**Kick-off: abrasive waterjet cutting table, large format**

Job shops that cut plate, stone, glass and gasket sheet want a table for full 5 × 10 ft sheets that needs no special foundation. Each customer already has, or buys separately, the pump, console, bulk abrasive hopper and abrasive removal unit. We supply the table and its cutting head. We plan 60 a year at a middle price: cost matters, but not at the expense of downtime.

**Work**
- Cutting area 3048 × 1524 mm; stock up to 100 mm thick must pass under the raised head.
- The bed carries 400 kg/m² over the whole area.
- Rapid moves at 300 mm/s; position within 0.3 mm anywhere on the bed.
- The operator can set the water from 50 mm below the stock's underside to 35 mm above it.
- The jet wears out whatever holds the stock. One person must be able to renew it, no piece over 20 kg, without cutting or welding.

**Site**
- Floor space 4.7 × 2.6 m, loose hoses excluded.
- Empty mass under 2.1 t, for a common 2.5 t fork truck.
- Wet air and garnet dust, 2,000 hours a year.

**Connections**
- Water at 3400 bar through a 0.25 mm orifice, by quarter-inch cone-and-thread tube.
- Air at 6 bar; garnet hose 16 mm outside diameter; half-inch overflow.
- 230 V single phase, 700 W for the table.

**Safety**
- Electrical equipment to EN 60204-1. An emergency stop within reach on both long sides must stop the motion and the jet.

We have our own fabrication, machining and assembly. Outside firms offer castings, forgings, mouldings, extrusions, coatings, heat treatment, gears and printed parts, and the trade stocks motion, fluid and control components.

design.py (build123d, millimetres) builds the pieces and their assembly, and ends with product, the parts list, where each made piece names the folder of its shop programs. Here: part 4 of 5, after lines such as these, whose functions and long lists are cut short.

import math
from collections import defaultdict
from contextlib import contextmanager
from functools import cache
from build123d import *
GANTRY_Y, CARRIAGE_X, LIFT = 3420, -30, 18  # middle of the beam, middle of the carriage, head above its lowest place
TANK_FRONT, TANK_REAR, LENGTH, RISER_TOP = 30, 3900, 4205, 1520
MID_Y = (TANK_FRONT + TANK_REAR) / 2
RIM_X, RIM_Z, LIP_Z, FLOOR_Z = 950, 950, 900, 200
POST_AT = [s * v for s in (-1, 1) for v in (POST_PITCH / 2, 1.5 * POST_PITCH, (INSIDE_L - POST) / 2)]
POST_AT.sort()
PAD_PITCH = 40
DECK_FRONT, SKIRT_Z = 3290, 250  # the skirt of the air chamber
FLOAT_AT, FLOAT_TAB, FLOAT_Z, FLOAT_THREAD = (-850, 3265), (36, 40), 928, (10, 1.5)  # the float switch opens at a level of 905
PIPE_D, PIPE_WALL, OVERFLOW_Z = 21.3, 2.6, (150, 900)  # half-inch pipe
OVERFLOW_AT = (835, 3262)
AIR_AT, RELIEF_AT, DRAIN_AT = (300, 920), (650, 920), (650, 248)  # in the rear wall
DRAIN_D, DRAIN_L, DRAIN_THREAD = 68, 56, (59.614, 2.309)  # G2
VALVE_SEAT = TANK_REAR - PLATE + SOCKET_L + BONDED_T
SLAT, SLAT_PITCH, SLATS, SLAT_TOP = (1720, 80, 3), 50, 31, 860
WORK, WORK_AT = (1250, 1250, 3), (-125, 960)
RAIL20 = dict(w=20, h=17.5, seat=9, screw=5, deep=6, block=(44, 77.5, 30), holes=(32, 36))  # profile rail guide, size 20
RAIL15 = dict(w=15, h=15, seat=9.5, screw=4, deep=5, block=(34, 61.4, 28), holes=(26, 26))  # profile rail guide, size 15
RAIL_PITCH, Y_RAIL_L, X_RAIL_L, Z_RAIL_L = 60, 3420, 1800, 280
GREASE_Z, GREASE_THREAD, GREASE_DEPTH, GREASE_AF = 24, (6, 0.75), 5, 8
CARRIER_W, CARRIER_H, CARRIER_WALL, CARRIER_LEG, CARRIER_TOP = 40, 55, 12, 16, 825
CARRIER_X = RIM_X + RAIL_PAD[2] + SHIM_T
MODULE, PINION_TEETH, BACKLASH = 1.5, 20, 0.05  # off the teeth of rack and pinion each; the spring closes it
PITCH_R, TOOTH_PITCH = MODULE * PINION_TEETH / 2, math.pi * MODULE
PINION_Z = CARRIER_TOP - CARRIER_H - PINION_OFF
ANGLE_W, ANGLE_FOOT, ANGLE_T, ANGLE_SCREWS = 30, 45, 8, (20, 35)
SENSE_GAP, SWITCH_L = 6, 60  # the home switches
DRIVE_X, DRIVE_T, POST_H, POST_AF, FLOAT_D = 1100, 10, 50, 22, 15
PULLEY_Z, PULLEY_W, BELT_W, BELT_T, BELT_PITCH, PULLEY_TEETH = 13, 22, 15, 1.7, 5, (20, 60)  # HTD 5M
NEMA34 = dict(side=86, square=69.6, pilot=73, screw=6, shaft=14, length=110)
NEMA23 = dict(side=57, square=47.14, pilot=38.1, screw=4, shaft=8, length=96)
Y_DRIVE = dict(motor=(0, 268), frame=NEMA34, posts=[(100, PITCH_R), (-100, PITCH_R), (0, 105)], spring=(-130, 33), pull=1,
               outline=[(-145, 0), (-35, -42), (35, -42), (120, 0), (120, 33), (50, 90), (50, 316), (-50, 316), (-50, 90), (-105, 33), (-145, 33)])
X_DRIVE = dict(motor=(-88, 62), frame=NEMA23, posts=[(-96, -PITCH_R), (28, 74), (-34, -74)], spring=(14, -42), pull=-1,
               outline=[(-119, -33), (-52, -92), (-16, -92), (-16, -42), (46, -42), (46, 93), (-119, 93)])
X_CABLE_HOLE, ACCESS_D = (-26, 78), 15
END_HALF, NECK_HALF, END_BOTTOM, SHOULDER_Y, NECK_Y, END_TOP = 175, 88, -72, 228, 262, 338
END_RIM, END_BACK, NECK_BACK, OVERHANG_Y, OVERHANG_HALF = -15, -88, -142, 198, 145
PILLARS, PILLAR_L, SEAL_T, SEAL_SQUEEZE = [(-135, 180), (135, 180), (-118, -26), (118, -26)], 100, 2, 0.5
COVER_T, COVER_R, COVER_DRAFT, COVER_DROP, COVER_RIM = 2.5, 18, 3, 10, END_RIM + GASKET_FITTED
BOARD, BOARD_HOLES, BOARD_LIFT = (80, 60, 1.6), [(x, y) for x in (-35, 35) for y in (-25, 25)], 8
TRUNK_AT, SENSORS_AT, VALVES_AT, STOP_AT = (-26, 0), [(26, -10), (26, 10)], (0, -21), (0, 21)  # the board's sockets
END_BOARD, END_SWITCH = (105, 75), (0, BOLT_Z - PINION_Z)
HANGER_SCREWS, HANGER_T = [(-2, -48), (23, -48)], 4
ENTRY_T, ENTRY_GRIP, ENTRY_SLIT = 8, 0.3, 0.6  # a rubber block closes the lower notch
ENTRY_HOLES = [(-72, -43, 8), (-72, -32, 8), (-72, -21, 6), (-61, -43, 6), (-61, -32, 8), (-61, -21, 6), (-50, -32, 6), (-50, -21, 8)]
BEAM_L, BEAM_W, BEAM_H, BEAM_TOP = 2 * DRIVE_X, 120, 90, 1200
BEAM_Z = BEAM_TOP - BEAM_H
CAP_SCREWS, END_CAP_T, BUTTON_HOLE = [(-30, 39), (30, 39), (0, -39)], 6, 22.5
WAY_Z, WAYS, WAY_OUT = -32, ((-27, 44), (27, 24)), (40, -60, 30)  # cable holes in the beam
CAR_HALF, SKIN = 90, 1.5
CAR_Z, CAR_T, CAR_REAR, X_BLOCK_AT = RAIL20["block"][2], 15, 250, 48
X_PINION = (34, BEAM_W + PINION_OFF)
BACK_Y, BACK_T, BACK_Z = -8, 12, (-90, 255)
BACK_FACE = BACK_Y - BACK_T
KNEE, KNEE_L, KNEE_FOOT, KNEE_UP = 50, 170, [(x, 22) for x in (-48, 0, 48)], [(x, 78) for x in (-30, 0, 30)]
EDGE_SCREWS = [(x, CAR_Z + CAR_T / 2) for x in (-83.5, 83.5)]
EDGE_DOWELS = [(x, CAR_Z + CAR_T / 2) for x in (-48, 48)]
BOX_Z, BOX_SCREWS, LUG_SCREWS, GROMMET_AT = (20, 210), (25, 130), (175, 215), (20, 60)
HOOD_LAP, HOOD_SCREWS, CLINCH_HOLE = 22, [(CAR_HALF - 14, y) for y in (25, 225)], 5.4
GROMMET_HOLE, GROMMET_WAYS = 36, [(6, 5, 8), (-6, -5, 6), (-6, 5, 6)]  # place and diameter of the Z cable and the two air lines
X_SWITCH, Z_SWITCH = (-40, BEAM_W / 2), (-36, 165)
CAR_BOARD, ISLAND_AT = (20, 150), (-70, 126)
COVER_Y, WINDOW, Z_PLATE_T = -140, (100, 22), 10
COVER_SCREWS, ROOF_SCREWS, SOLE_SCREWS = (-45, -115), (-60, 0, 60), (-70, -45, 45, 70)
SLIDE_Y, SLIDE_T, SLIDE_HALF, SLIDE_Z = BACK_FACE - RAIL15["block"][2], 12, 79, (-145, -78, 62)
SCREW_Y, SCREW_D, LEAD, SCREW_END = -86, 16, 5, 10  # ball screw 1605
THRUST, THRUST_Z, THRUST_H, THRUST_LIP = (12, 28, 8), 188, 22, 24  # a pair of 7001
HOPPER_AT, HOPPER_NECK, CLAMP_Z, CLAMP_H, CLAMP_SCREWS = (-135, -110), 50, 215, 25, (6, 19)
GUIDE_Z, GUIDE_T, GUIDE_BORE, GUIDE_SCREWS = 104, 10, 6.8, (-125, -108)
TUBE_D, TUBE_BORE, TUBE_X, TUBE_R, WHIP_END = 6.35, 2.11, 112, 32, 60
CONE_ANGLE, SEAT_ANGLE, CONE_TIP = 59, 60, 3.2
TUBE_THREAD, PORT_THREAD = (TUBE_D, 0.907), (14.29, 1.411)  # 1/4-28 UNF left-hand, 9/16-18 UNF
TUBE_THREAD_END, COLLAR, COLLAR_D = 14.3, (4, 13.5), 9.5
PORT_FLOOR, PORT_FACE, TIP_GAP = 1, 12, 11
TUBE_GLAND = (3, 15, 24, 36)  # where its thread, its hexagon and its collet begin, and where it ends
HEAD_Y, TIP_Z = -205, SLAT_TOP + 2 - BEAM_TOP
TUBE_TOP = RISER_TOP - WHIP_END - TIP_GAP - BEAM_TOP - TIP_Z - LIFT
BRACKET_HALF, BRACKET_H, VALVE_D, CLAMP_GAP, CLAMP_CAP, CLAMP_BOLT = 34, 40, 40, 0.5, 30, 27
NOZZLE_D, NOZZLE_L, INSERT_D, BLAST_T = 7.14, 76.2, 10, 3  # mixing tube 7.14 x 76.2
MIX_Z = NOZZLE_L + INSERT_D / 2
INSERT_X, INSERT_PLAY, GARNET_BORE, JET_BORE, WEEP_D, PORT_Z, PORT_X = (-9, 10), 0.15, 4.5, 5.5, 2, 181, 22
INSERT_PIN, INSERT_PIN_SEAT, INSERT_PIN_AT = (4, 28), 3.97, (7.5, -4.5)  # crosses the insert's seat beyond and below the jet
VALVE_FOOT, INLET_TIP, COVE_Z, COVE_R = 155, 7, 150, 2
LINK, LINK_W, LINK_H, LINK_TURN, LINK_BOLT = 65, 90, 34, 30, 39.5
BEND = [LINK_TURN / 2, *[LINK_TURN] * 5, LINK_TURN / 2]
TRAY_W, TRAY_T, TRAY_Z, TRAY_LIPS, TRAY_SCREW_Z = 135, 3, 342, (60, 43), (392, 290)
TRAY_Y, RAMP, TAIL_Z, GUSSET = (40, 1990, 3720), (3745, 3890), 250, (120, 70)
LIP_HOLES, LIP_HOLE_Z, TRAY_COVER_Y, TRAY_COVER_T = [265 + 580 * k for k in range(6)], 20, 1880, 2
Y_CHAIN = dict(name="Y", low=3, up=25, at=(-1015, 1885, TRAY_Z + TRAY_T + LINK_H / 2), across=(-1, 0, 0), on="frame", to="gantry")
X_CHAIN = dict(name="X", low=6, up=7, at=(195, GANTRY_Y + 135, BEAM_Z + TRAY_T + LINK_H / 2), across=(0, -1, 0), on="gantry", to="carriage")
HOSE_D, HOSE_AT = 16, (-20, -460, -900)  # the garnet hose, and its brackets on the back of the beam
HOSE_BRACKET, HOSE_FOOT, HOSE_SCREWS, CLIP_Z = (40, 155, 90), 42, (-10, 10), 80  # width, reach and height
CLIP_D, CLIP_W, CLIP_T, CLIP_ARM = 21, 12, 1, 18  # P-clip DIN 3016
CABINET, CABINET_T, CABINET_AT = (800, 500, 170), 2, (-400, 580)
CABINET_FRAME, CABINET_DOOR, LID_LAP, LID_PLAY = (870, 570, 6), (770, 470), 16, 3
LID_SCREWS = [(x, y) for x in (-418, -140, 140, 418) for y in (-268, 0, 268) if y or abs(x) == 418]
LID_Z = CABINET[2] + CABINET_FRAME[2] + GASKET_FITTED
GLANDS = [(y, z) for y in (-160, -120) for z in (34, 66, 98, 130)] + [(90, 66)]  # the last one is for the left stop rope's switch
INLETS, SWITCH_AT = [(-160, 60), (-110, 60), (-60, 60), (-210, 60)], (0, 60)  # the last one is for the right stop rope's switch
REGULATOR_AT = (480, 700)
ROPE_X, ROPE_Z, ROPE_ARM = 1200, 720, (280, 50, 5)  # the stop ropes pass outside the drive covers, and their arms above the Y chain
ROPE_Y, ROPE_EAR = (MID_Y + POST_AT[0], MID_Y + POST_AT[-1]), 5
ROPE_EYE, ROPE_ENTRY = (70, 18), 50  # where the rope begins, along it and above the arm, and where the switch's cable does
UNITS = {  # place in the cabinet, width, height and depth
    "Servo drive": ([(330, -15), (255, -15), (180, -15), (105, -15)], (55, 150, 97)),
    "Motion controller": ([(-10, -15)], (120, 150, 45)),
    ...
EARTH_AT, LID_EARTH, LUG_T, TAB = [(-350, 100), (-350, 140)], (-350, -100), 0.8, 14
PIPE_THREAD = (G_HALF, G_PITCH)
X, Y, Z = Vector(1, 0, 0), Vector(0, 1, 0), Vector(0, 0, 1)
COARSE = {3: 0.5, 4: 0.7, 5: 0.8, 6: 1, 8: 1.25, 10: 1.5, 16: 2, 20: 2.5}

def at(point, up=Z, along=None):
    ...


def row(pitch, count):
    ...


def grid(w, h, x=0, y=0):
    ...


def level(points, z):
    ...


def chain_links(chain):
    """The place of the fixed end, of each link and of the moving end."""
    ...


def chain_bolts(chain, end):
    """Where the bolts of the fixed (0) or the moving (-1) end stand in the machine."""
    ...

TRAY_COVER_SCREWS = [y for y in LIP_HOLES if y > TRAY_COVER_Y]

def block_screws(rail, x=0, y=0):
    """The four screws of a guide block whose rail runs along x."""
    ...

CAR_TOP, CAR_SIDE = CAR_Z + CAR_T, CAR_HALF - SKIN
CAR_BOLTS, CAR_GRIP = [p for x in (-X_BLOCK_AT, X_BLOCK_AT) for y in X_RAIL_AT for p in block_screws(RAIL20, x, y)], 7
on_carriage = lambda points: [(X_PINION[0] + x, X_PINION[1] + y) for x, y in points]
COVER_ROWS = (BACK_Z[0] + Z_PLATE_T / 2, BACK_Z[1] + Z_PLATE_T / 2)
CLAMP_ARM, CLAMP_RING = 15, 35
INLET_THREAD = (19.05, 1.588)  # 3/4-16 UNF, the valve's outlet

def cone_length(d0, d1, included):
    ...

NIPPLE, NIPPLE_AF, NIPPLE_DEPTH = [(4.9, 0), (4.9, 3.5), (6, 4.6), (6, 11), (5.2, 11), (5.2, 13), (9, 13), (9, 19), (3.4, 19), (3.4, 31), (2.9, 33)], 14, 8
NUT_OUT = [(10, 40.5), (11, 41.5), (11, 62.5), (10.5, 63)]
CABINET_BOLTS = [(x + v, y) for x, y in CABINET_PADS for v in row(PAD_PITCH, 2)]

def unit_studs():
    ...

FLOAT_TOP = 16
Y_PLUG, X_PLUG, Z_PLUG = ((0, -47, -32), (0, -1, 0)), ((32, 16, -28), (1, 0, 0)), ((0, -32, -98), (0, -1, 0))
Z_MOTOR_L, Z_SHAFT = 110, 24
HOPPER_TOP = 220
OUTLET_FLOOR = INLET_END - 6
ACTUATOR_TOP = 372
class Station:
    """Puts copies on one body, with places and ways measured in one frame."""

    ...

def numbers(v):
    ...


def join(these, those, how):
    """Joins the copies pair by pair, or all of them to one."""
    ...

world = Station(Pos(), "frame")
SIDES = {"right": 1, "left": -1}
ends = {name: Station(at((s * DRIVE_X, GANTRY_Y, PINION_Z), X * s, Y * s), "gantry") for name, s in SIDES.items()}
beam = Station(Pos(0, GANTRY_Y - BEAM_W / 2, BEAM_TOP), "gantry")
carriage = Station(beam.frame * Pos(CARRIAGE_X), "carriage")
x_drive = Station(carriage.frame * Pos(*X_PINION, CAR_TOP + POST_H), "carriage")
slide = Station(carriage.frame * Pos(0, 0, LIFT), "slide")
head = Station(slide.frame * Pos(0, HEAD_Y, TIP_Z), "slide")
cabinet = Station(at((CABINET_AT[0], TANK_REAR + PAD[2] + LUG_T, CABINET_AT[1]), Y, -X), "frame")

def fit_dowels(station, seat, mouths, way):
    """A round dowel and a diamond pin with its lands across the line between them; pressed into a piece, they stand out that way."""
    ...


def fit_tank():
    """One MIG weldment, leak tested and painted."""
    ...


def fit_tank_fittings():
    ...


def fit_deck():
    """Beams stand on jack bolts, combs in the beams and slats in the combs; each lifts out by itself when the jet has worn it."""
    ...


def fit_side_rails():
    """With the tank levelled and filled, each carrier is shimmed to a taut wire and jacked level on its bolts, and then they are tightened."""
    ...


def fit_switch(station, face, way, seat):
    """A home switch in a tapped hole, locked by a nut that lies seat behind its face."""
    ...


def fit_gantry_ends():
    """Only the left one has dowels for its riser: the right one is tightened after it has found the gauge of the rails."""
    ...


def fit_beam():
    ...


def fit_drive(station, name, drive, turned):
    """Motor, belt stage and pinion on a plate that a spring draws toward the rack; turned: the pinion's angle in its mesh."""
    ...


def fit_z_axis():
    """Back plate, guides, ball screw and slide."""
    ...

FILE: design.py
def fit_carriage():
    with carriage.aside("carriage plate"):
        base = carriage.put("Carriage plate")
        fit_dowels(carriage, base, [(x, BACK_Y, z) for x, z in EDGE_DOWELS], -Y)
    carriage.screws("Cap screw M5x12", level(CAR_BOLTS, CAR_Z + CAR_GRIP), Z)
    join(carriage.put("Housing seal", (*X_PINION, CAR_TOP)), base, "glue")
    fit_switch(carriage, (*X_SWITCH, SENSE_GAP), Z, CAR_TOP - SENSE_GAP)
    carriage.put("Carriage knee", (0, BACK_Y, CAR_TOP))
    carriage.screws("Cap screw M6x20", level(KNEE_FOOT, CAR_TOP + ANGLE_T), Z)
    fit_drive(x_drive, "X", X_DRIVE, -90 + 180 / PINION_TEETH - math.degrees(CARRIAGE_X / PITCH_R))
    with carriage.aside("Z axis", -Y):
        fit_z_axis()
    carriage.screws("Cap screw M5x25", [(x, BACK_FACE, z) for x, z in EDGE_SCREWS], -Y)
    carriage.screws("Cap screw M6x20", [(x, BACK_Y + ANGLE_T, z) for x, z in KNEE_UP], Y)
    with carriage.aside("Z cover", -Y):
        cover = carriage.put("Z cover")
        join(carriage.put("Clinch nut M4", *[at((CAR_SIDE, y, GUIDE_Z + GUIDE_T / 2), -X) for y in GUIDE_SCREWS], way=-X, travel=10), cover, "press")
    with carriage.aside("box side", X):
        side = carriage.put("Box side")
        join(carriage.put("Clinch nut M4", *[at(p, -Z) for p in level(HOOD_SCREWS, BOX_Z[1] - 2 * SKIN)], way=-Z, travel=10), side, "press")
    box = carriage.put("Carriage box", travel=200)
    carriage.screws("Button screw M4x8", level(HOOD_SCREWS, BOX_Z[1]), Z)
    join(carriage.put("Grommet", (*GROMMET_AT, BOX_Z[1]), travel=10), box, "snap")
    for s in (-1, 1):
        points = [(y, z) for y in COVER_SCREWS for z in COVER_ROWS] + [(y, CAR_Z + CAR_T / 2) for y in BOX_SCREWS]
        carriage.screws("Button screw M4x8", [(s * CAR_HALF, y, z) for y, z in points], X * s)
    carriage.put("Chain lug", way=X)
    carriage.screws("Button screw M5x12", [(CAR_HALF + TRAY_T, y, CAR_Z + CAR_T / 2) for y in LUG_SCREWS], X)
    carriage.put("Hopper clamp", (*HOPPER_AT, CLAMP_Z), way=-X)
    carriage.screws("Cap screw M6x25", [(-CAR_HALF - CLAMP_ARM, BACK_Y - BACK_T / 2, CLAMP_Z + z) for z in CLAMP_SCREWS], -X)
    spot = (*HOPPER_AT, CLAMP_Z + CLAMP_H)
    carriage.put("Mini hopper", spot, travel=150)
    carriage.put("Hopper head", spot)
    carriage.put("Set screw M6x10", at((HOPPER_AT[0], HOPPER_AT[1] - HOPPER_NECK / 2 - 10, CLAMP_Z + CLAMP_H / 2), -Y), way=-Y, travel=12)


def fit_tube_end(tube, tip, way):
    """First the gland, then the collar; way: from the tip along the tube."""
    join(head.put("Tube gland", at(tip, way, Y), way=-way, travel=TUBE_GLAND[-1] + 2), tube, "clamp")
    head.put("Tube collar", at(tip, way, Y), way=-way, travel=COLLAR[1] + 2)


def fit_head():
    with head.aside("head", -Y):
        body = head.put("Head body")
        join(head.put("Dowel 4x28", at((INSERT_PIN_AT[0], -INSERT_PIN[1] / 2, MIX_Z + INSERT_PIN_AT[1]), Y), way=Y), body, "press")
        head.put("Mixing insert", at((0, 0, MIX_Z), X, Z), way=-X)
        head.put("Garnet nipple", at((INSERT_X[0], 0, MIX_Z), -X, Y), way=-X)
        head.put("Orifice")
        head.put("Inlet tube")
        head.put("Gland nut", travel=90)
        head.put("Jet valve")
        head.put("Valve actuator")
        with head.aside("nozzle", -Z, 40):  # the disc is pressed on while the tube's inlet end stands on the anvil
            nozzle = head.put("Mixing tube", way=-Z)
            join(head.put("Collet", way=-Z), nozzle, "clamp")
            collet_nut = head.put("Collet nut", way=-Z, travel=70)
            join(head.put("Blast disc", (0, 0, NUT_OUT[0][1] - BLAST_T), way=-Z), nozzle, "press")
        join(head.put("Spray shield", way=-Z, travel=70), collet_nut, "press")
    slide.put("Head clamp", (0, HEAD_Y, SLIDE_Z[0]), way=-Y)
    slide.screws("Cap screw M6x40", [(x, HEAD_Y - CLAMP_CAP, SLIDE_Z[0] + BRACKET_H / 2) for x in (-CLAMP_BOLT, CLAMP_BOLT)], -Y)
    join(["Head bracket-1", "Head clamp-1"], ["Jet valve-1"], "clamp")
    with head.aside("pressure tube", X):
        tube = head.put("Pressure tube", (PORT_X, 0, PORT_Z))
        carriage.put("Tube guide", (TUBE_X, HEAD_Y, GUIDE_Z), travel=450)
        fit_tube_end(tube, (PORT_X, 0, PORT_Z), X)
        fit_tube_end(tube, (TUBE_X, 0, TUBE_TOP), -Z)
    carriage.screws("Cap screw M4x16", [(CAR_HALF + GUIDE_T, y, GUIDE_Z + GUIDE_T / 2) for y in GUIDE_SCREWS], X)
    head.put("Tube coupling", (TUBE_X, 0, TUBE_TOP))
    with head.aside("whip", travel=30):
        tip = (TUBE_X, 0, TUBE_TOP + TIP_GAP)
        fit_tube_end(head.put("Whip end", tip), tip, Z)

def fit_trays():
    world.put("Front tray", (-RIM_X, TRAY_Y[0], TRAY_Z), way=-X)
    with world.aside("rear tray", -X):
        tray = world.put("Rear tray", (-RIM_X, TRAY_Y[1], TRAY_Z))
        floor = world.put("Tail floor", (-RIM_X - TRAY_W / 2, TRAY_Y[2], TRAY_Z), way=Y)
        cheeks = world.put("Tail cheek", *[at((-RIM_X - v, TRAY_Y[2], TRAY_Z), X, Y) for v in (TRAY_T, TRAY_W)], way=Y)
        join(cheeks, world.put("Tail cover", (-RIM_X - TRAY_W / 2, TRAY_Y[2], TRAY_Z + TRAY_LIPS[1])), "weld")
    join(tray + cheeks, floor, "weld")
    join(cheeks, tray, "weld")
    world.screws("Button screw M5x10", [(-RIM_X - TRAY_T, MID_Y + y, TRAY_SCREW_Z[y == POST_AT[-1]]) for y in POST_AT], -X)


def fit_tray_cover():
    world.put("Tray cover", (-RIM_X, TRAY_COVER_Y, TRAY_Z), travel=50)
    world.screws("Button screw M4x8", [(-RIM_X - TRAY_W - TRAY_COVER_T, y, TRAY_Z + LIP_HOLE_Z) for y in TRAY_COVER_SCREWS], -X)


def link_bodies(chain):
    count = chain["low"] + len(BEND) - 1 + chain["up"]
    return [chain["on"], *(f"{chain['name']} link {k + 1}" for k in range(count)), chain["to"]]


def fit_chain(chain, way, bracket):
    """The links are sprung open and clicked together in the tray; way: from the moving end's bracket, which is so thick, to the heads of its bolts."""
    places, bodies = chain_links(chain), link_bodies(chain)
    for k, (place, body) in enumerate(zip(places, bodies)):
        piece = "Chain fixed end" if k == 0 else "Chain moving end" if k == len(places) - 1 else "Chain link"
        world.step(world.place(piece, place, body=body), in_place="opened")
    for end, up, t in ((0, Z, TRAY_T), (-1, way, bracket)):
        world.put("Cap screw M5x45", *[at(p + up * LINK_H / 2, up) for p in chain_bolts(chain, end)], way=up, travel=90, body=bodies[end])
        world.put("Lock nut M5", *[at(p - up * (LINK_H / 2 + t), -up) for p in chain_bolts(chain, end)], way=-up, travel=9, body=bodies[end])


CLIPS = [Vector(x, BEAM_W + HOSE_BRACKET[1], CLIP_Z - BEAM_H) for x in HOSE_AT]


def fit_hose_clips():
    beam.put("Hose bracket", *[(x, BEAM_W, -BEAM_H) for x in HOSE_AT], way=Y)
    beam.screws("Button screw M5x10", [(x + v, BEAM_W + TRAY_T, WAY_OUT[1]) for x in HOSE_AT for v in HOSE_SCREWS], Y)
    beam.put("Hose clip", *[at(p, Y, -X) for p in CLIPS], way=Y, travel=30)
    beam.screws("Button screw M5x12", [p + Y * CLIP_T for p in CLIPS], Y)
    beam.put("Lock nut M5", *[at(p - Y * TRAY_T, -Y) for p in CLIPS], way=-Y, travel=9)


def fit_stop_ropes():
    """On the arms of each side: an anchor in front and a rope-pull switch behind."""
    for s in SIDES.values():
        for piece, y, along in (("Rope anchor", ROPE_Y[0], X), ("Rope switch", ROPE_Y[1], -X)):
            world.put(piece, at((s * ROPE_X, y, ROPE_Z), Z, along))
            world.screws("Button screw M5x12", [(s * ROPE_X + v, y, ROPE_Z + ROPE_EAR) for v in row(PAD_PITCH, 2)], Z)


def fit_earth(station, sheet, spots):
    """A stud in the sheet, masked from the paint, with toothed washer, lug and nut."""
    join(station.put("Earth stud", *level(spots, 0), way=-Z, travel=14), sheet, "press")
    for k, piece in enumerate(("Earth washer", "Earth lug", "Nut M4")):
        station.put(piece, *level(spots, CABINET_T + k * LUG_T), travel=12)


def fit_cabinet():
    w, h, depth = CABINET
    lid, seat = Station(cabinet.frame * at((0, 0, LID_Z + CABINET_T), -Z, X), "frame"), depth + CABINET_FRAME[2]
    cabinet.put("Toothed washer M8", *level(CABINET_BOLTS, -LUG_T))  # they bite through the paint, and bond the tank to earth
    with cabinet.aside("cabinet"):
        shell = cabinet.put("Cabinet")
        plates = [cabinet.put("Cabinet side", at((0, y, 0), -Y, X), way=way)[0] for y, way in ((h / 2, Y), (CABINET_T - h / 2, -Y))]
        join(plates, shell, "weld")
        join(shell + plates, cabinet.put("Cabinet frame", (0, 0, depth)), "weld")
        join(cabinet.put("Unit stud", *level(unit_studs(), 0), way=-Z, travel=14), shell, "press")
        fit_earth(cabinet, shell, EARTH_AT)
    cabinet.put("Bonded seal M8", *level(CABINET_BOLTS, CABINET_T))
    cabinet.screws("Button screw M8x12", level(CABINET_BOLTS, CABINET_T + 1), Z)
    for s, pieces, spots in ((1, ["Cable gland"] * len(GLANDS), GLANDS), (-1, ["Mains socket", "Console socket", "Cable gland", "Cable gland"], INLETS)):
        for piece, (y, z) in zip(pieces, spots):
            cabinet.put(piece, at((s * w / 2, y, z), X * s, Y), way=X * s, travel=20)
            cabinet.put("Thin nut M16", at((s * (w / 2 - CABINET_T), y, z), X * -s, Y), way=X * -s, travel=15)
    cabinet.put("Main switch", at((-w / 2, *SWITCH_AT), -X, Y), way=-X, travel=20)
    cabinet.put("Switch contacts", at((CABINET_T - w / 2, *SWITCH_AT), -X, Y), way=X, travel=15)
    for name, (places, size) in UNITS.items():
        cabinet.put(name, *level(places, CABINET_T), travel=seat)
    cabinet.put("Nut M4", *level(unit_studs(), CABINET_T + 2), travel=12)
    join(cabinet.put("Cabinet gasket", (0, 0, seat)), ["Cabinet frame-1"], "glue")
    cabinet.put("Large washer M6", *level(LID_SCREWS, seat))
    with cabinet.aside("cabinet lid"):
        fit_earth(lid, lid.put("Cabinet lid"), [LID_EARTH])
    cabinet.screws("Button screw M6x12", level(LID_SCREWS, LID_Z + CABINET_T), Z)


def fit_covers():
    for name, end in ends.items():
        cap = Station(end.frame * Pos(0, BEAM_TOP - BEAM_H / 2 - PINION_Z), "gantry")
        with cap.aside(f"{name} beam cap"):
            cap.put("Beam cap")
            cap.put("Stop collar", (0, 0, END_CAP_T))
            cap.put("Stop button", (0, 0, END_CAP_T))
            cap.put("Stop contacts", way=-Z)
        cap.put("Cap sleeve", *level(CAP_SCREWS, 0), travel=10)
        cap.screws("Button screw M5x16", level(CAP_SCREWS, END_CAP_T), Z)
        entry = end.put("Cable entry" if name == "left" else "Blank entry", at((0, END_BOTTOM + 1 + ENTRY_T, 0), -Y, X), travel=40)
        join(entry + end.put("Cover gasket", (0, 0, END_RIM), travel=80), [f"Gantry end-{list(ends).index(name) + 1}"], "glue")  # bedded in neutral-curing (alkoxy) silicone sealant
        end.put("Cover pillar", *level(PILLARS, -POST_H))
        end.put("Drive cover", travel=100)
        end.put("Sealing washer", *level(PILLARS, PILLAR_L - POST_H + COVER_T - SEAL_SQUEEZE))
        end.screws("Button screw M5x12", level(PILLARS, PILLAR_L - POST_H + COVER_T - SEAL_SQUEEZE + SEAL_T), Z)


fit_tank()
fit_tank_fittings()
fit_deck()
fit_side_rails()
fit_gantry_ends()
fit_beam()
for _name, _side in SIDES.items():
    fit_drive(ends[_name], f"Y {_name}", Y_DRIVE, 90 + 180 / PINION_TEETH + _side * math.degrees((GANTRY_Y - MID_Y) / PITCH_R))
fit_carriage()
fit_head()
fit_trays()
fit_chain(Y_CHAIN, -Z, HANGER_T)
fit_chain(X_CHAIN, Z, TRAY_T)
fit_tray_cover()
fit_cabinet()
fit_covers()
fit_hose_clips()
fit_stop_ropes()


# ================================================================ cables and hoses
def points(station, *spots):
    return [(station.body, station.point(*p)) for p in spots]


def laid(corners, d):
    """Straight runs between the corners, joined by bends of a little over three diameters."""
    ways = [(b[1] - a[1]).normalized() for a, b in zip(corners, corners[1:])]
    way_points = [(*corners[0], ways[0])]
    for (body, corner), before, after in zip(corners[1:], ways, ways[1:]):
        reach = 3.3 * d * math.tan(math.radians(before.get_angle(after)) / 2)
        way_points += [(body, corner - before * reach, before), (body, corner + after * reach, after)] if reach > 0.01 else [(body, corner, after)]
    return way_points + [(*corners[-1], ways[-1])]


def hung(spots, first, last):
    """A free hose through the points."""
    ways = [first, *((c[1] - a[1]).normalized() for a, c in zip(spots, spots[2:])), last]
    return [(*spot, way) for spot, way in zip(spots, ways)]


def chained(chain, lane):
    links = [Station(place, body) for place, body in zip(chain_links(chain), link_bodies(chain))]
    return [(link.body, link.point(lane, LINK / 2, 0), link.way(Y)) for link in links[1:-1]]


def chain_mouth(chain, end, lane, beyond):
    link = Station(chain_links(chain)[end], link_bodies(chain)[end])
    return points(link, (lane, LINK + beyond if end else -beyond, 0))


def cable(d, finish, *parts):
    return {"d": d, "finish": finish, "through": [[body, numbers(p), numbers(way)] for part in parts for body, p, way in part]}


def terminal(name, copy, along):
    (x, y), size = UNITS[name][0][copy], UNITS[name][1]
    return Vector(x, y + along, CABINET_T + size[2])


def patch(a, b, d, finish, lift=0):
    """A wire from terminal to terminal inside the cabinet."""
    z = CABINET[2] - 30 + lift
    return cable(d, finish, laid(points(cabinet, a, (a.X, a.Y, z), (b.X, b.Y, z), b), d))


def tray_run(k, d, lane):
    """From the cabinet's k-th gland, or from under it, down to the tray's tail and along the tray to the Y chain."""
    x, rest = Y_CHAIN["at"][0] - lane, TRAY_T + d / 2 + 0.3
    y, z = (-270, 20) if k is None else GLANDS[k]
    start = cabinet.point(CABINET[0] / 2 + 60, y, z)
    run = [(x, start.Y + 25, start.Z), (x, start.Y + 25, TAIL_Z + rest + 6), (x, RAMP[1], TAIL_Z + rest + 6), (x, RAMP[0] + 2, TRAY_Z + rest + 2),
           (x, RAMP[0] - 60, TRAY_Z + rest), (x, Y_CHAIN["at"][1] + LINK + 120, TRAY_Z + rest)]
    return points(world, start, *run) + chain_mouth(Y_CHAIN, 0, lane, 30) + chain_mouth(Y_CHAIN, 0, lane, -40)


def socket(place, lead):
    """Straight into a socket of the carriage's board."""
    return [(CAR_BOARD[0] - place[0], BACK_Y + BOARD_LIFT + BOARD[2] + v, CAR_BOARD[1] + place[1]) for v in (lead, 0)]


def through_roof(k):
    return GROMMET_AT[0] + GROMMET_WAYS[k][0], GROMMET_AT[1] + GROMMET_WAYS[k][1]


def gantry_cables():
    left, right, cables = ends["left"], ends["right"], []
    lanes = row(8.4, len(ENTRY_HOLES))
    beam_y, motor_y = BEAM_Z - PINION_Z, Y_DRIVE["motor"][1] + Y_PLUG[0][1]
    board = Vector(*END_BOARD, BOARD_LIFT + BOARD[2] - POST_H)
    on_board = lambda x, y, z=0: board + Vector(x, y, z)
    kinds = [("X motor", "Servo drive", 2), ("Z motor", "Servo drive", 3), ("carriage board", "Motion controller", -35), ("air", None, 0),
             ("right motor", "Servo drive", 1), ("right board", "Motion controller", -45), ("left board", "Motion controller", -55), ("left motor", "Servo drive", 0)]
    gland = iter(range(7))
    for k, (name, unit, which) in enumerate(kinds):
        lane, (sx, sz, d) = lanes[7 - k], ENTRY_HOLES[k]
        if unit:
            g = next(gland)
            end = terminal(unit, which, -50) if which >= 0 else terminal(unit, 0, which)
            y, z = GLANDS[g]
            over = 150 if z < 90 else 130
            start = points(cabinet, end, (end.X, end.Y, over), (end.X, y, over), (end.X if z < 90 else 368, y, z))
        else:
            g, (x, z) = None, REGULATOR_AT
            start = points(world, (x - 26, TANK_REAR + 50, z + 40), (x - 90, TANK_REAR + 50, z + 40), (x - 90, TANK_REAR + 32, 310))
        first = laid(start + tray_run(g, d, lane), d)
        (_, mouth), = chain_mouth(Y_CHAIN, -1, lane, 0)
        low, z = mouth.Z - PINION_Z, -mouth.X - DRIVE_X
        rise = chain_mouth(Y_CHAIN, -1, lane, -40) + points(left, (22, low, z), (sx, low, sz))
        to_beam = points(left, (sx, END_TOP - 22, sz), (sx + 34, beam_y - 6, sz), (sx + 34, beam_y + 46 + (sz + 32) * 0.9, sz))
        inside = lambda x: points(beam, (x, BEAM_W / 2 - sx - 34, -44 + (sz + 32) * 0.9))
        if name == "left motor":
            rise += points(left, (sx, 130, sz), (0, 165, Y_PLUG[0][2]), (0, motor_y, Y_PLUG[0][2]))
        elif name == "left board":
            rise += points(left, (sx, -42, sz), (40, -42, -22), (40, board.Y - 15, -14), on_board(*TRUNK_AT, 26), on_board(*TRUNK_AT))
        elif name == "right motor":
            rise += to_beam + inside(700) + points(right, (-27, beam_y + 46, -90), (-27, beam_y + 46, -32), (-27, beam_y - 6, -32), (-61, END_TOP - 22, -32),
                                                   (-61, 150, -32), (0, 150, Y_PLUG[0][2]), (0, motor_y, Y_PLUG[0][2]))
        elif name == "right board":
            rise += to_beam + points(right, (27, beam_y + 52, -27), (27, beam_y - 6, -27), (61, END_TOP - 22, -27), (61, 130, -16), on_board(*TRUNK_AT, 26), on_board(*TRUNK_AT))
        else:
            u, v = grid(11, 11)[k]
            x_lane, ox, oz = -2 * u - v * 0.9, WAY_OUT[0] + u, WAY_OUT[1] + v
            (_, mouth), = chain_mouth(X_CHAIN, 0, x_lane, 10)
            rise += to_beam + inside(-200) + points(beam, (-60, 70, oz), (ox, 70, oz)) + points(world, (ox, mouth.Y, BEAM_TOP + oz), mouth) + chain_mouth(X_CHAIN, 0, x_lane, -40)
            (_, mouth), = chain_mouth(X_CHAIN, -1, x_lane, 0)
            y, z = mouth.Y - carriage.frame.position.Y, mouth.Z - BEAM_TOP
            (hx, hy), plug = on_carriage([X_CABLE_HOLE])[0], Vector(*on_carriage([X_DRIVE["motor"]])[0], CAR_TOP + POST_H) + Vector(X_PLUG[0])
            (gx, gy), z_plug = through_roof(0), Vector(0, SCREW_Y, BACK_Z[1] + Z_PLATE_T) - Vector(Z_PLUG[0])
            tail = {"X motor": [(60, y, z), (hx, hy, z), (hx, hy, plug.Z), plug],
                    "Z motor": [(gx, y, z), (gx, gy, z), (gx, gy, z_plug.Z), (0, z_plug.Y + 45, z_plug.Z), z_plug],
                    "carriage board": [(46, y, z), (46, 90, z), *socket(TRUNK_AT, 40)],
                    "air": [(ISLAND_AT[0], y, z), (ISLAND_AT[0], 120, z), (ISLAND_AT[0], 75, ISLAND_AT[1] + 8), (ISLAND_AT[0], BACK_Y + 44, ISLAND_AT[1] + 8)]}[name]
            last = laid(chain_mouth(X_CHAIN, -1, x_lane, -40) + points(carriage, *tail), d)
        parts = [first, chained(Y_CHAIN, lane), laid(rise, d)] + ([chained(X_CHAIN, x_lane), last] if k < 4 else [])
        cables.append(cable(d, "blue plastic" if name == "air" else "black rubber", *parts))
    face = CARRIER_X + CARRIER_W + SENSE_GAP - DRIVE_X + SWITCH_L + 4
    for end in ends.values():
        cables.append(cable(3.5, "black rubber", laid(points(end, (*END_SWITCH, face), (*END_SWITCH, -7), on_board(*SENSORS_AT[0], 33), on_board(*SENSORS_AT[0])), 3.5)))
        button = beam_y + BEAM_H / 2
        run = [on_board(*STOP_AT), on_board(*STOP_AT, 22), (72, 200, -38), (72, END_TOP - 14, -38), (27, beam_y - 8, -38), (27, button, -38), (10, button, -38)]
        cables.append(cable(4, "yellow plastic", laid(points(end, *run), 4)))
    return cables


def carriage_lines():
    (hx, hy), (ix, iz) = HOPPER_AT, ISLAND_AT
    pot, motor = CLAMP_Z + CLAMP_H, BACK_Z[1] + Z_PLATE_T + Z_MOTOR_L
    wire = lambda *run: cable(3.5, "black rubber", laid(points(carriage, *run), 3.5))
    from_island = lambda x, k: points(carriage, (ix + x, BACK_Y + 30, iz + 14), (ix + x, BACK_Y + 30, 186), (*through_roof(k), 186), (*through_roof(k), 225))
    jet_air = points(carriage, (*through_roof(1), 290), (50, -20, 345), (48, -140, 320), (10, HEAD_Y + 10, 225)) + points(head, (0, 0, ACTUATOR_TOP))
    feed = points(carriage, (hx, hy, pot - 140), (hx + 12, hy - 25, 10)) + points(head, (-112, 30, 175), (-90, 5, MIX_Z + 15), (INSERT_X[0] - NIPPLE[-1][1], 0, MIX_Z))
    loop = points(carriage, (hx + 45, hy, pot + HOPPER_TOP - 16), (170, -80, 470), (450, -20, 455), (650, 110, 330), (710, 280, 190))
    clipped = points(beam, *[p + Vector(0, CLIP_D / 2, CLIP_ARM) for p in CLIPS])
    drop = points(beam, (-1080, 250, -40), (-1250, 170, -230)) + points(world, (-1350, 3560, 560), (-1450, 3660, 190), (-1750, 3860, 8))
    whip = points(head, (TUBE_X, 0, TUBE_TOP + TIP_GAP + WHIP_END), (TUBE_X - 15, 0, 860), (-25, 0, 1230), (-280, -10, 1580))
    whip += points(world, (-780, 3120, 2730), (-1400, 3050, 2700), (-1950, 2950, 2000), (-2150, 2850, 900), (-2200, 2800, 3.2))
    brake = points(carriage, (-20, -70, motor), (-16, -68, motor + 55), (2, -64, motor + 82), (20, -56, motor + 50), (14, -48, motor + 10), (3, -46, motor - 10))
    return [
        wire((*X_SWITCH, SENSE_GAP + SWITCH_L + 4), (*X_SWITCH, 140), *socket(SENSORS_AT[0], 30)),
        wire((Z_SWITCH[0], SLIDE_Y + 5.5 + SWITCH_L, Z_SWITCH[1]), (Z_SWITCH[0], 45, Z_SWITCH[1]), *socket(SENSORS_AT[1], 43)),
        wire((ix, BACK_Y + 44, iz - 6), (ix, 58, iz - 6), *socket(VALVES_AT, 56)),
        cable(6, "blue plastic", laid(from_island(8, 1), 6), hung(jet_air, Z, -Z)),
        cable(6, "blue plastic", laid(from_island(-8, 2) + points(carriage, (*through_roof(2), pot + 150), (-45, hy, pot + 150), (hx + 50, hy, pot + 150)), 6)),
        cable(9.5, "#d8cdb4 plastic", hung(feed, -Z, X)),
        cable(HOSE_D, "#e4dcc8 plastic", hung(loop, X, Vector(-1, 2, -3).normalized()), laid(clipped, HOSE_D), hung(clipped[-1:] + drop, -X, -X)[1:]),
        cable(TUBE_D, "stainless steel", hung(whip, Z, -Z)),
        cable(3, "red plastic", hung(brake, Z, -Z)),
    ]


def cabinet_wires():
    w = CABINET[0] / 2 - 14
    inlet = lambda k, end, d, finish: cable(d, finish, laid(points(cabinet, (-w, *INLETS[k]), (-w + 30, *INLETS[k]), (-w + 30, INLETS[k][0], 135), (end.X, end.Y, 135), end), d))
    drives = range(len(UNITS["Servo drive"][0]))
    x, z = AIR_AT
    valve, breaker = terminal("Motion controller", 0, -25), terminal("Circuit breaker", 0, -25)
    wire = lambda d, finish, *run: cable(d, finish, laid(points(cabinet, *run), d))
    earth = [Vector(u + 13, v, CABINET_T + LUG_T + 4) for u, v in EARTH_AT]
    lid = Vector(LID_EARTH[0] + 13, -LID_EARTH[1], LID_Z - LUG_T - 4)
    (fx, fy), level_in, deck = FLOAT_AT, terminal("Motion controller", 0, -63), RIM_Z + 2.5
    to_float = points(cabinet, level_in, (level_in.X, level_in.Y, GLANDS[-2][1]), (level_in.X, *GLANDS[-2]), (CABINET_AT[0] - fx, *GLANDS[-2]))
    to_float += points(world, (fx, TANK_REAR + 15, 640), (fx, TANK_REAR + 15, deck), (fx, DECK_FRONT + 60, deck), (fx, DECK_FRONT + 10, deck + 22), (fx, fy, deck + 22),
                       (fx, fy, FLOAT_Z + FLOAT_TOP))
    return [
        wire(6, "grey plastic", (-w, *INLETS[0]), (30 - w, *INLETS[0]), (30 - w, -100, 25), (21 - w, -65, 25), (21 - w, -45, 48), (21 - w, -22, 48)),
        wire(6, "grey plastic", (21 - w, 22, 60), (21 - w, 55, 60), (21 - w, 55, 125), (breaker.X, breaker.Y, 125), breaker),
        patch(terminal("Circuit breaker", 0, 25), terminal("Mains filter", 0, -35), 6, "grey plastic", 10),
        inlet(1, terminal("Motion controller", 0, -15), 5, "grey plastic"),
        wire(3, "green plastic", (-w, *INLETS[0]), (14 - w, *INLETS[0]), (14 - w, INLETS[0][0], 152), (earth[0].X, earth[0].Y, 152), earth[0]),
        patch(terminal("Mains filter", 0, 40), earth[1], 3, "green plastic"),
        wire(3, "green plastic", earth[1], (earth[1].X, earth[1].Y, 100), (-120, 90, 120), (lid.X, lid.Y, 132), lid),  # long enough to stand the lid aside
        patch(terminal("Mains filter", 0, 25), terminal("Control supply", 0, -30), 6, "grey plastic"),
        patch(terminal("Mains filter", 0, 10), terminal("Contactor", 0, 10), 6, "grey plastic"),
        patch(terminal("Contactor", 0, 25), terminal("Motor supply", 0, 40), 6, "grey plastic", 14),
        patch(terminal("Control supply", 0, 0), terminal("Motion controller", 0, 60), 4, "red plastic"),
        patch(terminal("Control supply", 0, -15), terminal("Safety relay", 0, 35), 4, "red plastic", 6),
        patch(terminal("Safety relay", 0, -25), terminal("Contactor", 0, -25), 4, "yellow plastic"),
        patch(terminal("Safety relay", 0, 10), terminal("Motion controller", 0, 48), 4, "yellow plastic"),
        patch(terminal("Safety relay", 0, -8), terminal("Motion controller", 0, 40), 4, "yellow plastic"),  # the signal to brake
        patch(terminal("Safety relay", 0, 22), terminal("Motion controller", 0, 54), 4, "red plastic", -6),
        *[patch(terminal("Motor supply", 0, -45 + 10 * k), terminal("Servo drive", k, 55), 5, "red plastic", -6) for k in drives],
        *[patch(terminal("Motion controller", 0, 10 * k), terminal("Servo drive", k, 10 * k), 4, "grey plastic", 6) for k in drives],
        cable(4, "black rubber", laid(points(cabinet, valve, (valve.X, valve.Y, 140), (-340, INLETS[2][0] - 40, 140), (-340, *INLETS[2]), (-460, *INLETS[2]))
                                      + points(world, (100, TANK_REAR + 140, z - 44), (x, TANK_REAR + 140, z - 44), (x, VALVE_SEAT + 70, z - 44)), 4)),
        cable(4, "black rubber", laid(to_float, 4)),
        cable(8, "blue plastic", laid(points(world, (REGULATOR_AT[0] + 26, TANK_REAR + 50, REGULATOR_AT[1] + 40), (REGULATOR_AT[0] + 80, TANK_REAR + 50, REGULATOR_AT[1] + 40),
                                             (REGULATOR_AT[0] + 80, TANK_REAR + 62, z), (x + 22, TANK_REAR + 62, z)), 8)),
    ]


def stop_ropes():
    """A rope along each long side, and the cables of the two switches."""
    (front, rear), (reach, up) = ROPE_Y, ROPE_EYE
    z, relay, strip = ROPE_Z + up, terminal("Safety relay", 0, -38), terminal("Motion controller", 0, 66)
    right, left = cabinet.point(-CABINET[0] / 2, *INLETS[-1]), cabinet.point(CABINET[0] / 2, *GLANDS[-1])
    to_relay = points(world, (ROPE_X, rear + ROPE_ENTRY, z), (ROPE_X, right.Y, z), (900, right.Y, z), (900, right.Y, right.Z))
    to_relay += points(cabinet, (relay.X, *INLETS[-1]), (relay.X, INLETS[-1][0], relay.Z + 14), (relay.X, relay.Y, relay.Z + 14), relay)
    to_strip = points(world, (-ROPE_X, rear + ROPE_ENTRY, z), (-ROPE_X, left.Y, z), (-880, left.Y, left.Z))
    to_strip += points(cabinet, (strip.X, *GLANDS[-1]), (strip.X, strip.Y, GLANDS[-1][1]), strip)
    ropes = [cable(4, "red plastic", laid(points(world, (s * ROPE_X, front + reach, z), (s * ROPE_X, rear - reach, z)), 4)) for s in SIDES.values()]
    return ropes + [cable(4, "yellow plastic", laid(run, 4)) for run in (to_relay, to_strip)]


def overflow_hose(d=20):
    """From the standpipe along the floor, round behind the tank and off to the left."""
    floor = [(700, 3900), (450, 4110), (-300, 4150), (-820, 4075), (-1000, 3960), (-1170, 3895), (-1640, 3790), (-2000, 3690)]
    drop = points(world, (*OVERFLOW_AT, OVERFLOW_Z[0]), (*OVERFLOW_AT, d / 2), (OVERFLOW_AT[0], OVERFLOW_AT[1] + 150, d / 2))
    return [cable(d, "black rubber", laid(drop, d), hung(points(world, *level(floor, d / 2)), Y, -X))]


# ================================================================ motion
def hinge(name, station, x=0, y=0):
    return {"name": name, "type": "hinge", "on": station.body, "moves": name, "at": numbers(station.point(x, y, 0)), "axis": numbers(station.way(Z))}


def chain_joints(chain):
    places, bodies, bends = chain_links(chain), link_bodies(chain), [0] * chain["low"] + BEND + [0] * chain["up"]
    return [{"name": body, "type": "hinge", "on": parent, "moves": body, "at": numbers(place.position), "axis": list(chain["across"]),
             "range": [-1.5 * (parent != chain["on"]) - bend, LINK_TURN + 1.5 - bend], "limp": True} for parent, body, place, bend in zip(bodies, bodies[1:-1], places[1:], bends)]


def chain_loop(chain):
    return {"between": link_bodies(chain)[-2:], "at": numbers(chain_links(chain)[-1].position), "axis": list(chain["across"])}


def rolled(chain, before, after):
    bend = lambda k, by: BEND[i] if 0 <= (i := k - chain["low"] - by) < len(BEND) else 0
    free = [chain["low"] + min(before, after) + v for v in (2, 5)]
    return {body: bend(k, after) - bend(k, 0) for k, body in enumerate(link_bodies(chain)[1:-1]) if k not in free}


def show():
    rapid = [(max(min(k, 12 - k), k - 22), k) for k in range(1, 23)] + [(-1, 21)]
    cut = [(-2, 21), (-3, 20), (-3, 19), (-2, 18), (-1, 18), (0, 19), (0, 20), (-1, 21)]
    down = SLAT_TOP + WORK[2] + 2 - (BEAM_TOP + TIP_Z + LIFT)
    moves = [((0, 0), 70, 0.4), *((p, 70, 0.12) for p in rapid), (rapid[-1], down, 0.6), *((p, down, 0.25) for p in cut), (cut[-1], 70, 0.5)]
    return [{"move": {"X": 2 * LINK * b[0], "Y": -2 * LINK * b[1], "Z": z, **rolled(X_CHAIN, a[0], b[0]), **rolled(Y_CHAIN, a[1], b[1])}, "seconds": seconds, "steady": True}
            for a, (b, z, seconds) in zip([(0, 0)] + [m[0] for m in moves], moves)]


# ================================================================ the list of pieces
RED, DARK, WHITE = "#cc2a1e paint", "#3a3d3e paint", "#f0f0ec paint"
S235, ALU, SHEET = "mild steel S235", "aluminium 6061-T6", "steel DC01"
MADE = {
    (S235, RED): ["Floor plate", "Drain floor plate", "Long side wall", "Short side wall", "Front wall", "Rear wall", "Air chamber", "Hatch", "Post", "Bearer", "Bearer cap",
                  "Fork pocket", "Foot plate", "Weld pad", "Rail pad", "Tray gusset", "Panel boss", "Overflow pipe", "Weld socket", "Deck column", "Column cap",
                  "Settling weir", "Skirt stay", "Float tab", "Hatch handle", "Cabinet frame", "Rope arm"],
    (SHEET, RED): ["Front panel", "Z cover", "Carriage box", "Box side", "Cabinet", "Cabinet side", "Cabinet lid"],
    (S235, DARK): ["Front tray", "Rear tray", "Tray cover", "Tail floor", "Tail cheek", "Tail cover", "Beam tray", "Chain hanger", "Chain lug"],
    (S235, "zinc steel"): ["Deck beam", "Deck keeper", "Spring bracket", "Bearing retainer", "Switch flag"],
    (S235, "#d9a521 paint"): ["Stop bracket"],
    ("galvanised steel DX51D", "#857b72 zinc steel"): ["Slat", "Slat carrier"],
    ("foam", "black rubber"): ["Hatch gasket", "Cabinet gasket", "Cover gasket", "Housing seal"],  # closed-cell EPDM
    ("rubber EPDM", "black rubber"): ["Cable entry", "Blank entry"],
    ("aluminium 6063-T6", "aluminium"): ["Rail carrier", "Drip guard", "Beam", "Carriage knee"],
    (ALU, "aluminium"): ["Beam riser", "Bearing housing", "Y drive plate", "X drive plate", "Carriage plate", "Back plate", "Sole plate", "Thrust block",
                         "Nut block", "Slide plate", "Head bracket", "Head clamp", "Hopper clamp"],
    (ALU, "black anodised aluminium"): ["Saddle", "Scraper", "Screw sheath"],
    (ALU, RED): ["Motor plate"],
    ("aluminium A356", WHITE): ["Gantry end"],
    ("ABS", "#303236 plastic"): ["Drive cover"],
    ("PA12", "black plastic"): ["Beam cap"],
    ("steel C45", "steel"): ["Y rack", "X rack"],
    ("steel C45", "blackened steel"): ["Pinion shaft", "Drive post", "Stop post"],
    (S235, "blackened steel"): ["Outer spacer", "Inner spacer", "Pulley spacer"],
    ("stainless steel 304", "stainless steel"): ["Mesh spring", "Rail shim"],
    ("stainless steel 316", "stainless steel"): ["Head body", "Gland nut", "Garnet nipple", "Collet nut"],
    ("stainless steel 420", "stainless steel"): ["Inlet tube", "Mixing insert"],  # the tube is tempered tough at 32 HRC, the insert left hard
    ("brass C360", "brass"): ["Tube guide"],
    ("FR4", "green plastic"): ["End board", "Carriage board"],
    (S235, "black paint"): ["Hose bracket"],
}


def thread(male, d, start, end, pitch=None):
    return {"male": male, "d": d, "pitch": pitch or COARSE[d], "from": numbers(start), "to": numbers(end)}


def on_axis(male, size, z0, z1):
    return thread(male, size[0], (0, 0, z0), (0, 0, z1), size[1])


def unit(name, finish, material, grams, *threads):
    return {"bought": name, "finish": finish, "material": material, "grams": grams, **({"threads": list(threads)} if threads else {})}


def flange_threads(frame):
    return [thread(False, frame["screw"], (x, y, 0), (x, y, -9)) for x, y in grid(frame["square"], frame["square"])]


def block_threads(rail):
    _, length, h = rail["block"]
    port = [thread(False, GREASE_THREAD[0], (length / 2, 0, GREASE_Z), (length / 2 - GREASE_DEPTH - 1, 0, GREASE_Z), GREASE_THREAD[1])] * (rail is RAIL20)
    return [thread(False, rail["screw"], (x, y, h), (x, y, h - rail["deep"])) for x, y in block_screws(rail)] + port


def tube_thread(tip, way):
    return thread(True, TUBE_THREAD[0], Vector(tip) + way * cone_length(CONE_TIP, TUBE_D, CONE_ANGLE), Vector(tip) + way * TUBE_THREAD_END, TUBE_THREAD[1])


def port_thread(tip, way):
    return thread(False, PORT_THREAD[0], Vector(tip) + way * PORT_FACE, Vector(tip) + way * PORT_FLOOR, PORT_THREAD[1])


def spacer_threads(d, length):
    return on_axis(True, (d, None), 0, -1.6 * d - 1), on_axis(False, (d, None), length, length - min(12, length - 1.5))


STEEL, STAINLESS, BLACK = ("steel", "steel"), ("stainless steel", "stainless steel 316"), "black plastic"
Y_MOTOR = "hybrid servo motor NEMA 34, 48 V 6 A, 4.5 N m, keyed shaft 14 x 34, with 1000-line encoder"
X_MOTOR = "hybrid servo motor NEMA 23, 48 V 4 A, 2 N m, long shaft, with 1000-line encoder"
Z_MOTOR = "hybrid servo motor NEMA 23, 48 V 3 A, 1.2 N m, with 1000-line encoder and 24 V power-off brake"
CHAIN, FOOT = "enclosed drag chain 76 x 29, pitch 65, R125", "levelling foot 140, M20"
BALL_SCREW, THRUST_PAIR = "ball screw 1605 with flange nut, ends machined", "angular contact ball bearing 7001, sealed"
PIVOT_PAIR, TUBE = "flanged ball bearing F6901, 12 x 24 x 6, sealed", "certified cold-drawn 1/4 inch high-pressure tube 6.35 x 2.11, 4100 bar, coned and threaded 1/4-28 left-hand"
OLDHAM = "flexible Oldham coupling 25 x 28, clamp hubs with bores 8 and 10, 1.7 N m"
BOUGHT = {
    "Foot": unit(FOOT, BLACK, "PA6-GF30", 330), "Foot stud": unit(FOOT, "zinc steel", "steel", 280, on_axis(True, (20, None), 52, 150)),
    "Thin nut M20": {"bought": "ISO4035 M20"}, "Nut M16": {"bought": "ISO4032 M16", "finish": "stainless steel"},
    "Jack bolt": {"bought": "ISO4017 M16x70", "finish": "stainless steel"}, "Thin nut M12": {"bought": "ISO4035 M12x1"},
    "Thin nut M16": unit("gland lock nut M16x1.5", "grey plastic", "PA6", 2, on_axis(False, (16, 1.5), 0, 5)),
    "Drain socket": unit("weld-on socket G2, 68 x 56", RED, S235, 380, on_axis(False, DRAIN_THREAD, DRAIN_L, 0)),
    "Drain valve": unit("ball valve G2 with lever and 50 mm hose tail", "nickel", "brass", 2300, on_axis(True, DRAIN_THREAD, 0, -22)),
    "Relief valve": unit("air relief valve G1/2, set to 0.09 bar", "brass", "brass", 260, on_axis(True, PIPE_THREAD, 0, -14)),
    "Float switch": unit("float switch M10 with reed contact, opens on rising level, 24 V 0.5 A, IP68", *STAINLESS, 30, on_axis(True, FLOAT_THREAD, 0, FLOAT_TOP)),
    "Thin nut M10": {"bought": "ISO4035 M10", "finish": "stainless steel"},
    "Level valve": unit("3/3 solenoid air valve G1/2, closed centre, 24 V 5 W", BLACK, "aluminium", 380, on_axis(True, PIPE_THREAD, 0, -14)),
    "Air regulator": unit("air filter regulator G1/4 with outlets at 6 bar and 1 bar", "grey plastic", "aluminium", 450),
    "Workpiece": {**unit("aluminium sheet 3 mm under its white film", "#e6e5e8 paint", "aluminium", 12650), "prop": True},
    "Y rail": unit(f"profile guide rail 20 x {Y_RAIL_L}", *STEEL, 7550), "X rail": unit(f"profile guide rail 20 x {X_RAIL_L}", *STEEL, 3980),
    "Z rail": unit("profile guide rail 15 x 280", *STEEL, 400), "Rail cap": unit("closing cap for the M5 holes of a profile rail", "grey plastic", "acetal (POM)", 0.2),
    **{name: unit(f"grease nipple M6x0.75, {length} long", *STAINLESS, grams, on_axis(True, GREASE_THREAD, 0, -GREASE_DEPTH))
       for name, length, grams in (("Grease nipple", 16, 4), ("Long grease nipple", 36, 8))},
    "Guide block 20": unit("linear guide block 20 with double end seals and steel scrapers", *STEEL, 300, *block_threads(RAIL20)),
    "Guide block 15": unit("linear guide block 15, triple sealed", *STEEL, 180, *block_threads(RAIL15)),
    "Buffer": unit("rubber buffer 20 x 25, M6 stud", "black rubber", "rubber NR", 16, on_axis(True, (6, None), 0, -8)),
    "Dowel 6x24": {"bought": "ISO2338 6x24"}, "Dowel 4x28": {"bought": "ISO2338 4x28", "finish": "stainless steel"}, "Clinch nut M4": {"bought": "CLINCH M4"},
    "Diamond pin": unit("diamond locating pin 6 x 24, shank m6, hardened", *STEEL, 4.4), "Cap sleeve": unit("spacer sleeve 5.3 x 7 x 6", *STAINLESS, 0.8),
    "Set screw M4x6": {"bought": "ISO4026 M4x6"}, "Set screw M6x10": {"bought": "ISO4026 M6x10"}, "Set screw M6x20": {"bought": "ISO4026 M6x20", "finish": "stainless steel"},
    "Earth stud": {"bought": "STUD M4x12"}, "Unit stud": {"bought": "STUD M4x12"},
    "Nut M4": {"bought": "ISO4032 M4"}, "Lock nut M5": {"bought": "ISO7040 M5", "finish": "stainless steel"}, "Lock nut M12": {"bought": "ISO10511 M12x1"},
    "Washer M4": {"bought": "ISO7089 M4"}, "Washer M6": {"bought": "ISO7089 M6"}, "Washer M8": {"bought": "ISO7089 M8", "finish": "stainless steel"},
    "Slip washer": unit("steel-backed PTFE thrust washer 12 x 24 x 1.5", "tin", "steel", 4), "Bonded seal M8": unit("bonded seal M8, 8.7 x 14 x 1", "zinc steel", "steel", 0.6),
    "Toothed washer M8": unit("toothed lock washer DIN 6797 A 8.4", "zinc steel", "steel", 0.8), "Spring sleeve": unit("spacer sleeve 5.2 x 7 x 40", "zinc steel", "steel", 5.4),
    "Bonded seal M6": unit("bonded seal M6, 6.7 x 11 x 1", "zinc steel", "steel", 0.4), "Bonded seal 21": unit("bonded seal G1/2, 21.5 x 28.6 x 2.5", "zinc steel", "steel", 4),
    "Large washer M5": unit("ISO 7093 washer 5.3 x 15 x 1.2", "zinc steel", "steel", 1.5),
    "Large washer M6": unit("ISO 7094 washer 6.6 x 22 x 2", "zinc steel", "steel", 5.4),
    "Earth lug": unit("ring lug M4 for the earth wire", "tin", "copper", 0.8), "Earth washer": unit("toothed lock washer DIN 6798 A 4.3", "zinc steel", "steel", 0.2),
    "Main switch": unit("rotary main switch handle 48, IP65, for a 22.5 hole", "red plastic", "PA6", 30, on_axis(True, (22, 1.5), 0, -11)),
    "Switch contacts": unit("main switch contact block, two poles, 250 V 20 A", BLACK, "PA6", 90, on_axis(False, (22, 1.5), 0, -9.5)),
    "Circuit breaker": unit("residual current circuit breaker with overcurrent protection, C 10 A, 30 mA", "grey plastic", "PA6", 220),
    "Blast disc": unit("blast disc 22 with a rubber grip for a 7.14 nozzle", "#55575a steel", "tungsten carbide", 14),
    "Sealing washer": unit("rubber washer 5 x 12 x 2", "black rubber", "rubber EPDM", 0.2),
    "Home switch": unit("inductive proximity sensor M12, all metals at 4 mm, PNP, 24 V 10 mA, IP67", "nickel", "brass", 30, on_axis(True, (12, 1), 0, SWITCH_L)),
    "Board spacer": unit("hex spacer M3 x 8, male-female", "brass", "brass", 2, *spacer_threads(3, BOARD_LIFT)),
    "Cover pillar": unit("hex spacer M5 x 100, male-female", "zinc steel", "steel", 42, *spacer_threads(5, PILLAR_L)),
    "Bearing 6003 outer": {"bought": "BEARING 6003"}, "Bearing 6003 inner": {"bought": "BEARING 6003"},
    "Pivot bearing outer": unit(PIVOT_PAIR, *STEEL, 8), "Pivot bearing inner": unit(PIVOT_PAIR, *STEEL, 4),
    "Bearing 7001 outer": unit(THRUST_PAIR, *STEEL, 16), "Bearing 7001 inner": unit(THRUST_PAIR, *STEEL, 7),
    "Key": unit("parallel key DIN 6885 A 5 x 5 x 16", *STEEL, 3),
    "Shaft pulley": unit("timing pulley HTD 5M, 60 teeth, bore 17 with keyway", "aluminium", "aluminium", 390),
    **{f"{a} motor pulley": unit(f"timing pulley HTD 5M, 20 teeth, bore {f['shaft']}", "aluminium", "aluminium", 40,
                                 thread(False, 4, (0, f["shaft"] / 2, PULLEY_W / 2), (0, 13.2, PULLEY_W / 2))) for a, f in (("Y", NEMA34), ("X", NEMA23))},
    "Y belt": unit("timing belt HTD 740-5M-15", "black rubber", "rubber CR", 42), "X belt": unit("timing belt HTD 425-5M-15", "black rubber", "rubber CR", 24),
    "Y motor stator": unit(Y_MOTOR, "black paint", "steel", 1900, *flange_threads(NEMA34)), "Y motor rotor": unit(Y_MOTOR, *STEEL, 750),
    "X motor stator": unit(X_MOTOR, "black paint", "steel", 880, *flange_threads(NEMA23)), "X motor rotor": unit(X_MOTOR, *STEEL, 300),
    "Z motor stator": unit(Z_MOTOR, "black paint", "steel", 1000, *flange_threads(NEMA23)), "Z motor rotor": unit(Z_MOTOR, *STEEL, 300),
    "Ball screw": unit(BALL_SCREW, *STEEL, 300, on_axis(True, (12, 1), THRUST_Z + THRUST_H - 1, 223)), "Ball nut": unit(BALL_SCREW, *STEEL, 170),
    "Screw lock nut": unit("bearing lock nut M12x1", "blackened steel", "steel", 8, on_axis(False, (12, 1), 0, 8)),

    "Coupling": unit(OLDHAM, "aluminium", "aluminium", 12), "Coupling disc": unit(OLDHAM, BLACK, "acetal (POM)", 3), "Coupling motor hub": unit(OLDHAM, "aluminium", "aluminium", 13),
    "Bellows": unit("rubber bellows 28 x 42, 25 to 150 long", "black rubber", "rubber CR", 20),
    "Valve island": unit("two 3/2 solenoid air valves on a manifold, 24 V 2 W each", "grey plastic", "aluminium", 140),
    "Grommet": unit("sealing grommet in 36, for lines of 8, 6 and 6", "black rubber", "rubber EPDM", 8), "Beam grommet": unit("grommet 26 in 30, for a wall of 6", "black rubber", "rubber EPDM", 3),
    "Hose clip": unit("rubber-lined P-clip DIN 3016, 16 x 12, hole 5.3", *STAINLESS, 6),
    "Mini hopper": unit("abrasive mini hopper with metering disc and 6 bar shut-off", "#45474a plastic", "aluminium", 900, on_axis(False, (74, 2), 118, 106)),
    "Hopper head": unit("mini hopper head with pinch valve and gauge", "aluminium", "aluminium", 700, on_axis(True, (74, 2), 108, 118)),
    "Jet valve": unit("waterjet on/off needle valve 4100 bar", *STAINLESS, 1100, on_axis(False, INLET_THREAD, VALVE_FOOT, OUTLET_FLOOR), on_axis(False, (20, 1.5), 300, 287),
                      port_thread((PORT_X, 0, PORT_Z), X)),
    "Valve actuator": unit("valve actuator, opened by air at 6 bar and shut by disc springs", "#3c3d40 paint", "aluminium", 480, on_axis(True, (20, 1.5), 288, 300)),
    "Pressure tube": unit(f"{TUBE}, bent", *STAINLESS, 105, tube_thread((0, 0, 0), X), tube_thread((TUBE_X - PORT_X, 0, TUBE_TOP - PORT_Z), -Z)),
    "Whip end": unit(TUBE, *STAINLESS, 13, tube_thread((0, 0, 0), Z)),  # the pump's whip goes on from it in one length, as one of the hoses
    "Tube collar": unit("collar 1/4-28 left-hand for high-pressure tube", *STAINLESS, 3, on_axis(False, TUBE_THREAD, *COLLAR)),
    "Tube gland": unit("anti-vibration gland 9/16-18 with collet clamp for 1/4 inch tube", *STAINLESS, 30, on_axis(True, PORT_THREAD, *TUBE_GLAND[:2])),
    "Tube coupling": unit("coupling for 1/4 inch cone-and-thread tube, 4100 bar", *STAINLESS, 60, port_thread((0, 0, 0), -Z), port_thread((0, 0, TIP_GAP), Z)),
    "Orifice": unit("waterjet orifice, ruby 0.254 in a hardened stainless mount", "stainless steel", "stainless steel 420", 5),
    "Mixing tube": unit("carbide mixing tube 7.14 x 0.762 x 76.2", "#55575a steel", "tungsten carbide", 44),
    "Collet": unit("split collet clamp ring for a 7.14 nozzle", "brass", "brass", 3), "Spray shield": unit("waterjet spray shield 66", "#4b3a22 rubber", "rubber NR", 55),
    "Chain link": unit(CHAIN, "#2e3030 plastic", "PA6-GF30", 70), "Chain fixed end": unit("end bracket with pins and strain relief for the drag chain", "#2e3030 plastic", "PA6-GF30", 90),
    "Chain moving end": unit("end bracket with bores and strain relief for the drag chain", "#2e3030 plastic", "PA6-GF30", 90),
    "Stop button": unit("emergency stop mushroom button 40, for a 22.5 hole", "red plastic", "PA6", 35, on_axis(True, (22, 1.5), -14, 0)),
    "Stop collar": unit("emergency stop collar 56", "yellow plastic", "PA6", 10),
    "Rope switch": unit("emergency stop rope-pull switch, latching, trips on pull and on slack, two opening contacts, 24 V 2 A, IP67", "#d9a521 paint", "aluminium", 300),
    "Rope anchor": unit("end bracket for a stop rope, with turnbuckle and snap hook", "zinc steel", "steel", 110),
    "Stop contacts": unit("contact block with two opening contacts, 24 V 2 A", BLACK, "PA6", 25, on_axis(False, (22, 1.5), 0, -9.5)),
    "Cable gland": unit("cable gland M16x1.5 for 4 to 9, IP68", "grey plastic", "PA6", 8, on_axis(True, (16, 1.5), 0, -8)),
    "Mains socket": unit("panel plug M16, 3 poles, 250 V 10 A, IP67", BLACK, "PA6", 20, on_axis(True, (16, 1.5), 0, -14)),
    "Console socket": unit("panel socket M16, network and stop circuit, IP67", "nickel", "brass", 25, on_axis(True, (16, 1.5), 0, -14)),
    "Servo drive": unit("hybrid servo drive 48 V 8 A", "black paint", "aluminium", 580),
    "Motion controller": unit("four-axis motion controller with 24 V inputs and outputs, 10 W", "grey paint", "steel", 600),
    "Safety relay": unit("two-channel safety relay with instant contacts and contacts delayed by 0.5 s, 24 V 3 W", "yellow plastic", "PA6", 200), "Contactor": unit("contactor 230 V 12 A, coil 24 V", "grey plastic", "PA6", 350),
    "Mains filter": unit("mains filter 250 V 10 A", "zinc steel", "steel", 400),
    "Motor supply": unit("power supply 110 to 230 V, 48 V 10 A", "aluminium", "aluminium", 1300),
    "Control supply": unit("power supply 110 to 230 V, 24 V 3 A", "aluminium", "aluminium", 400),
}
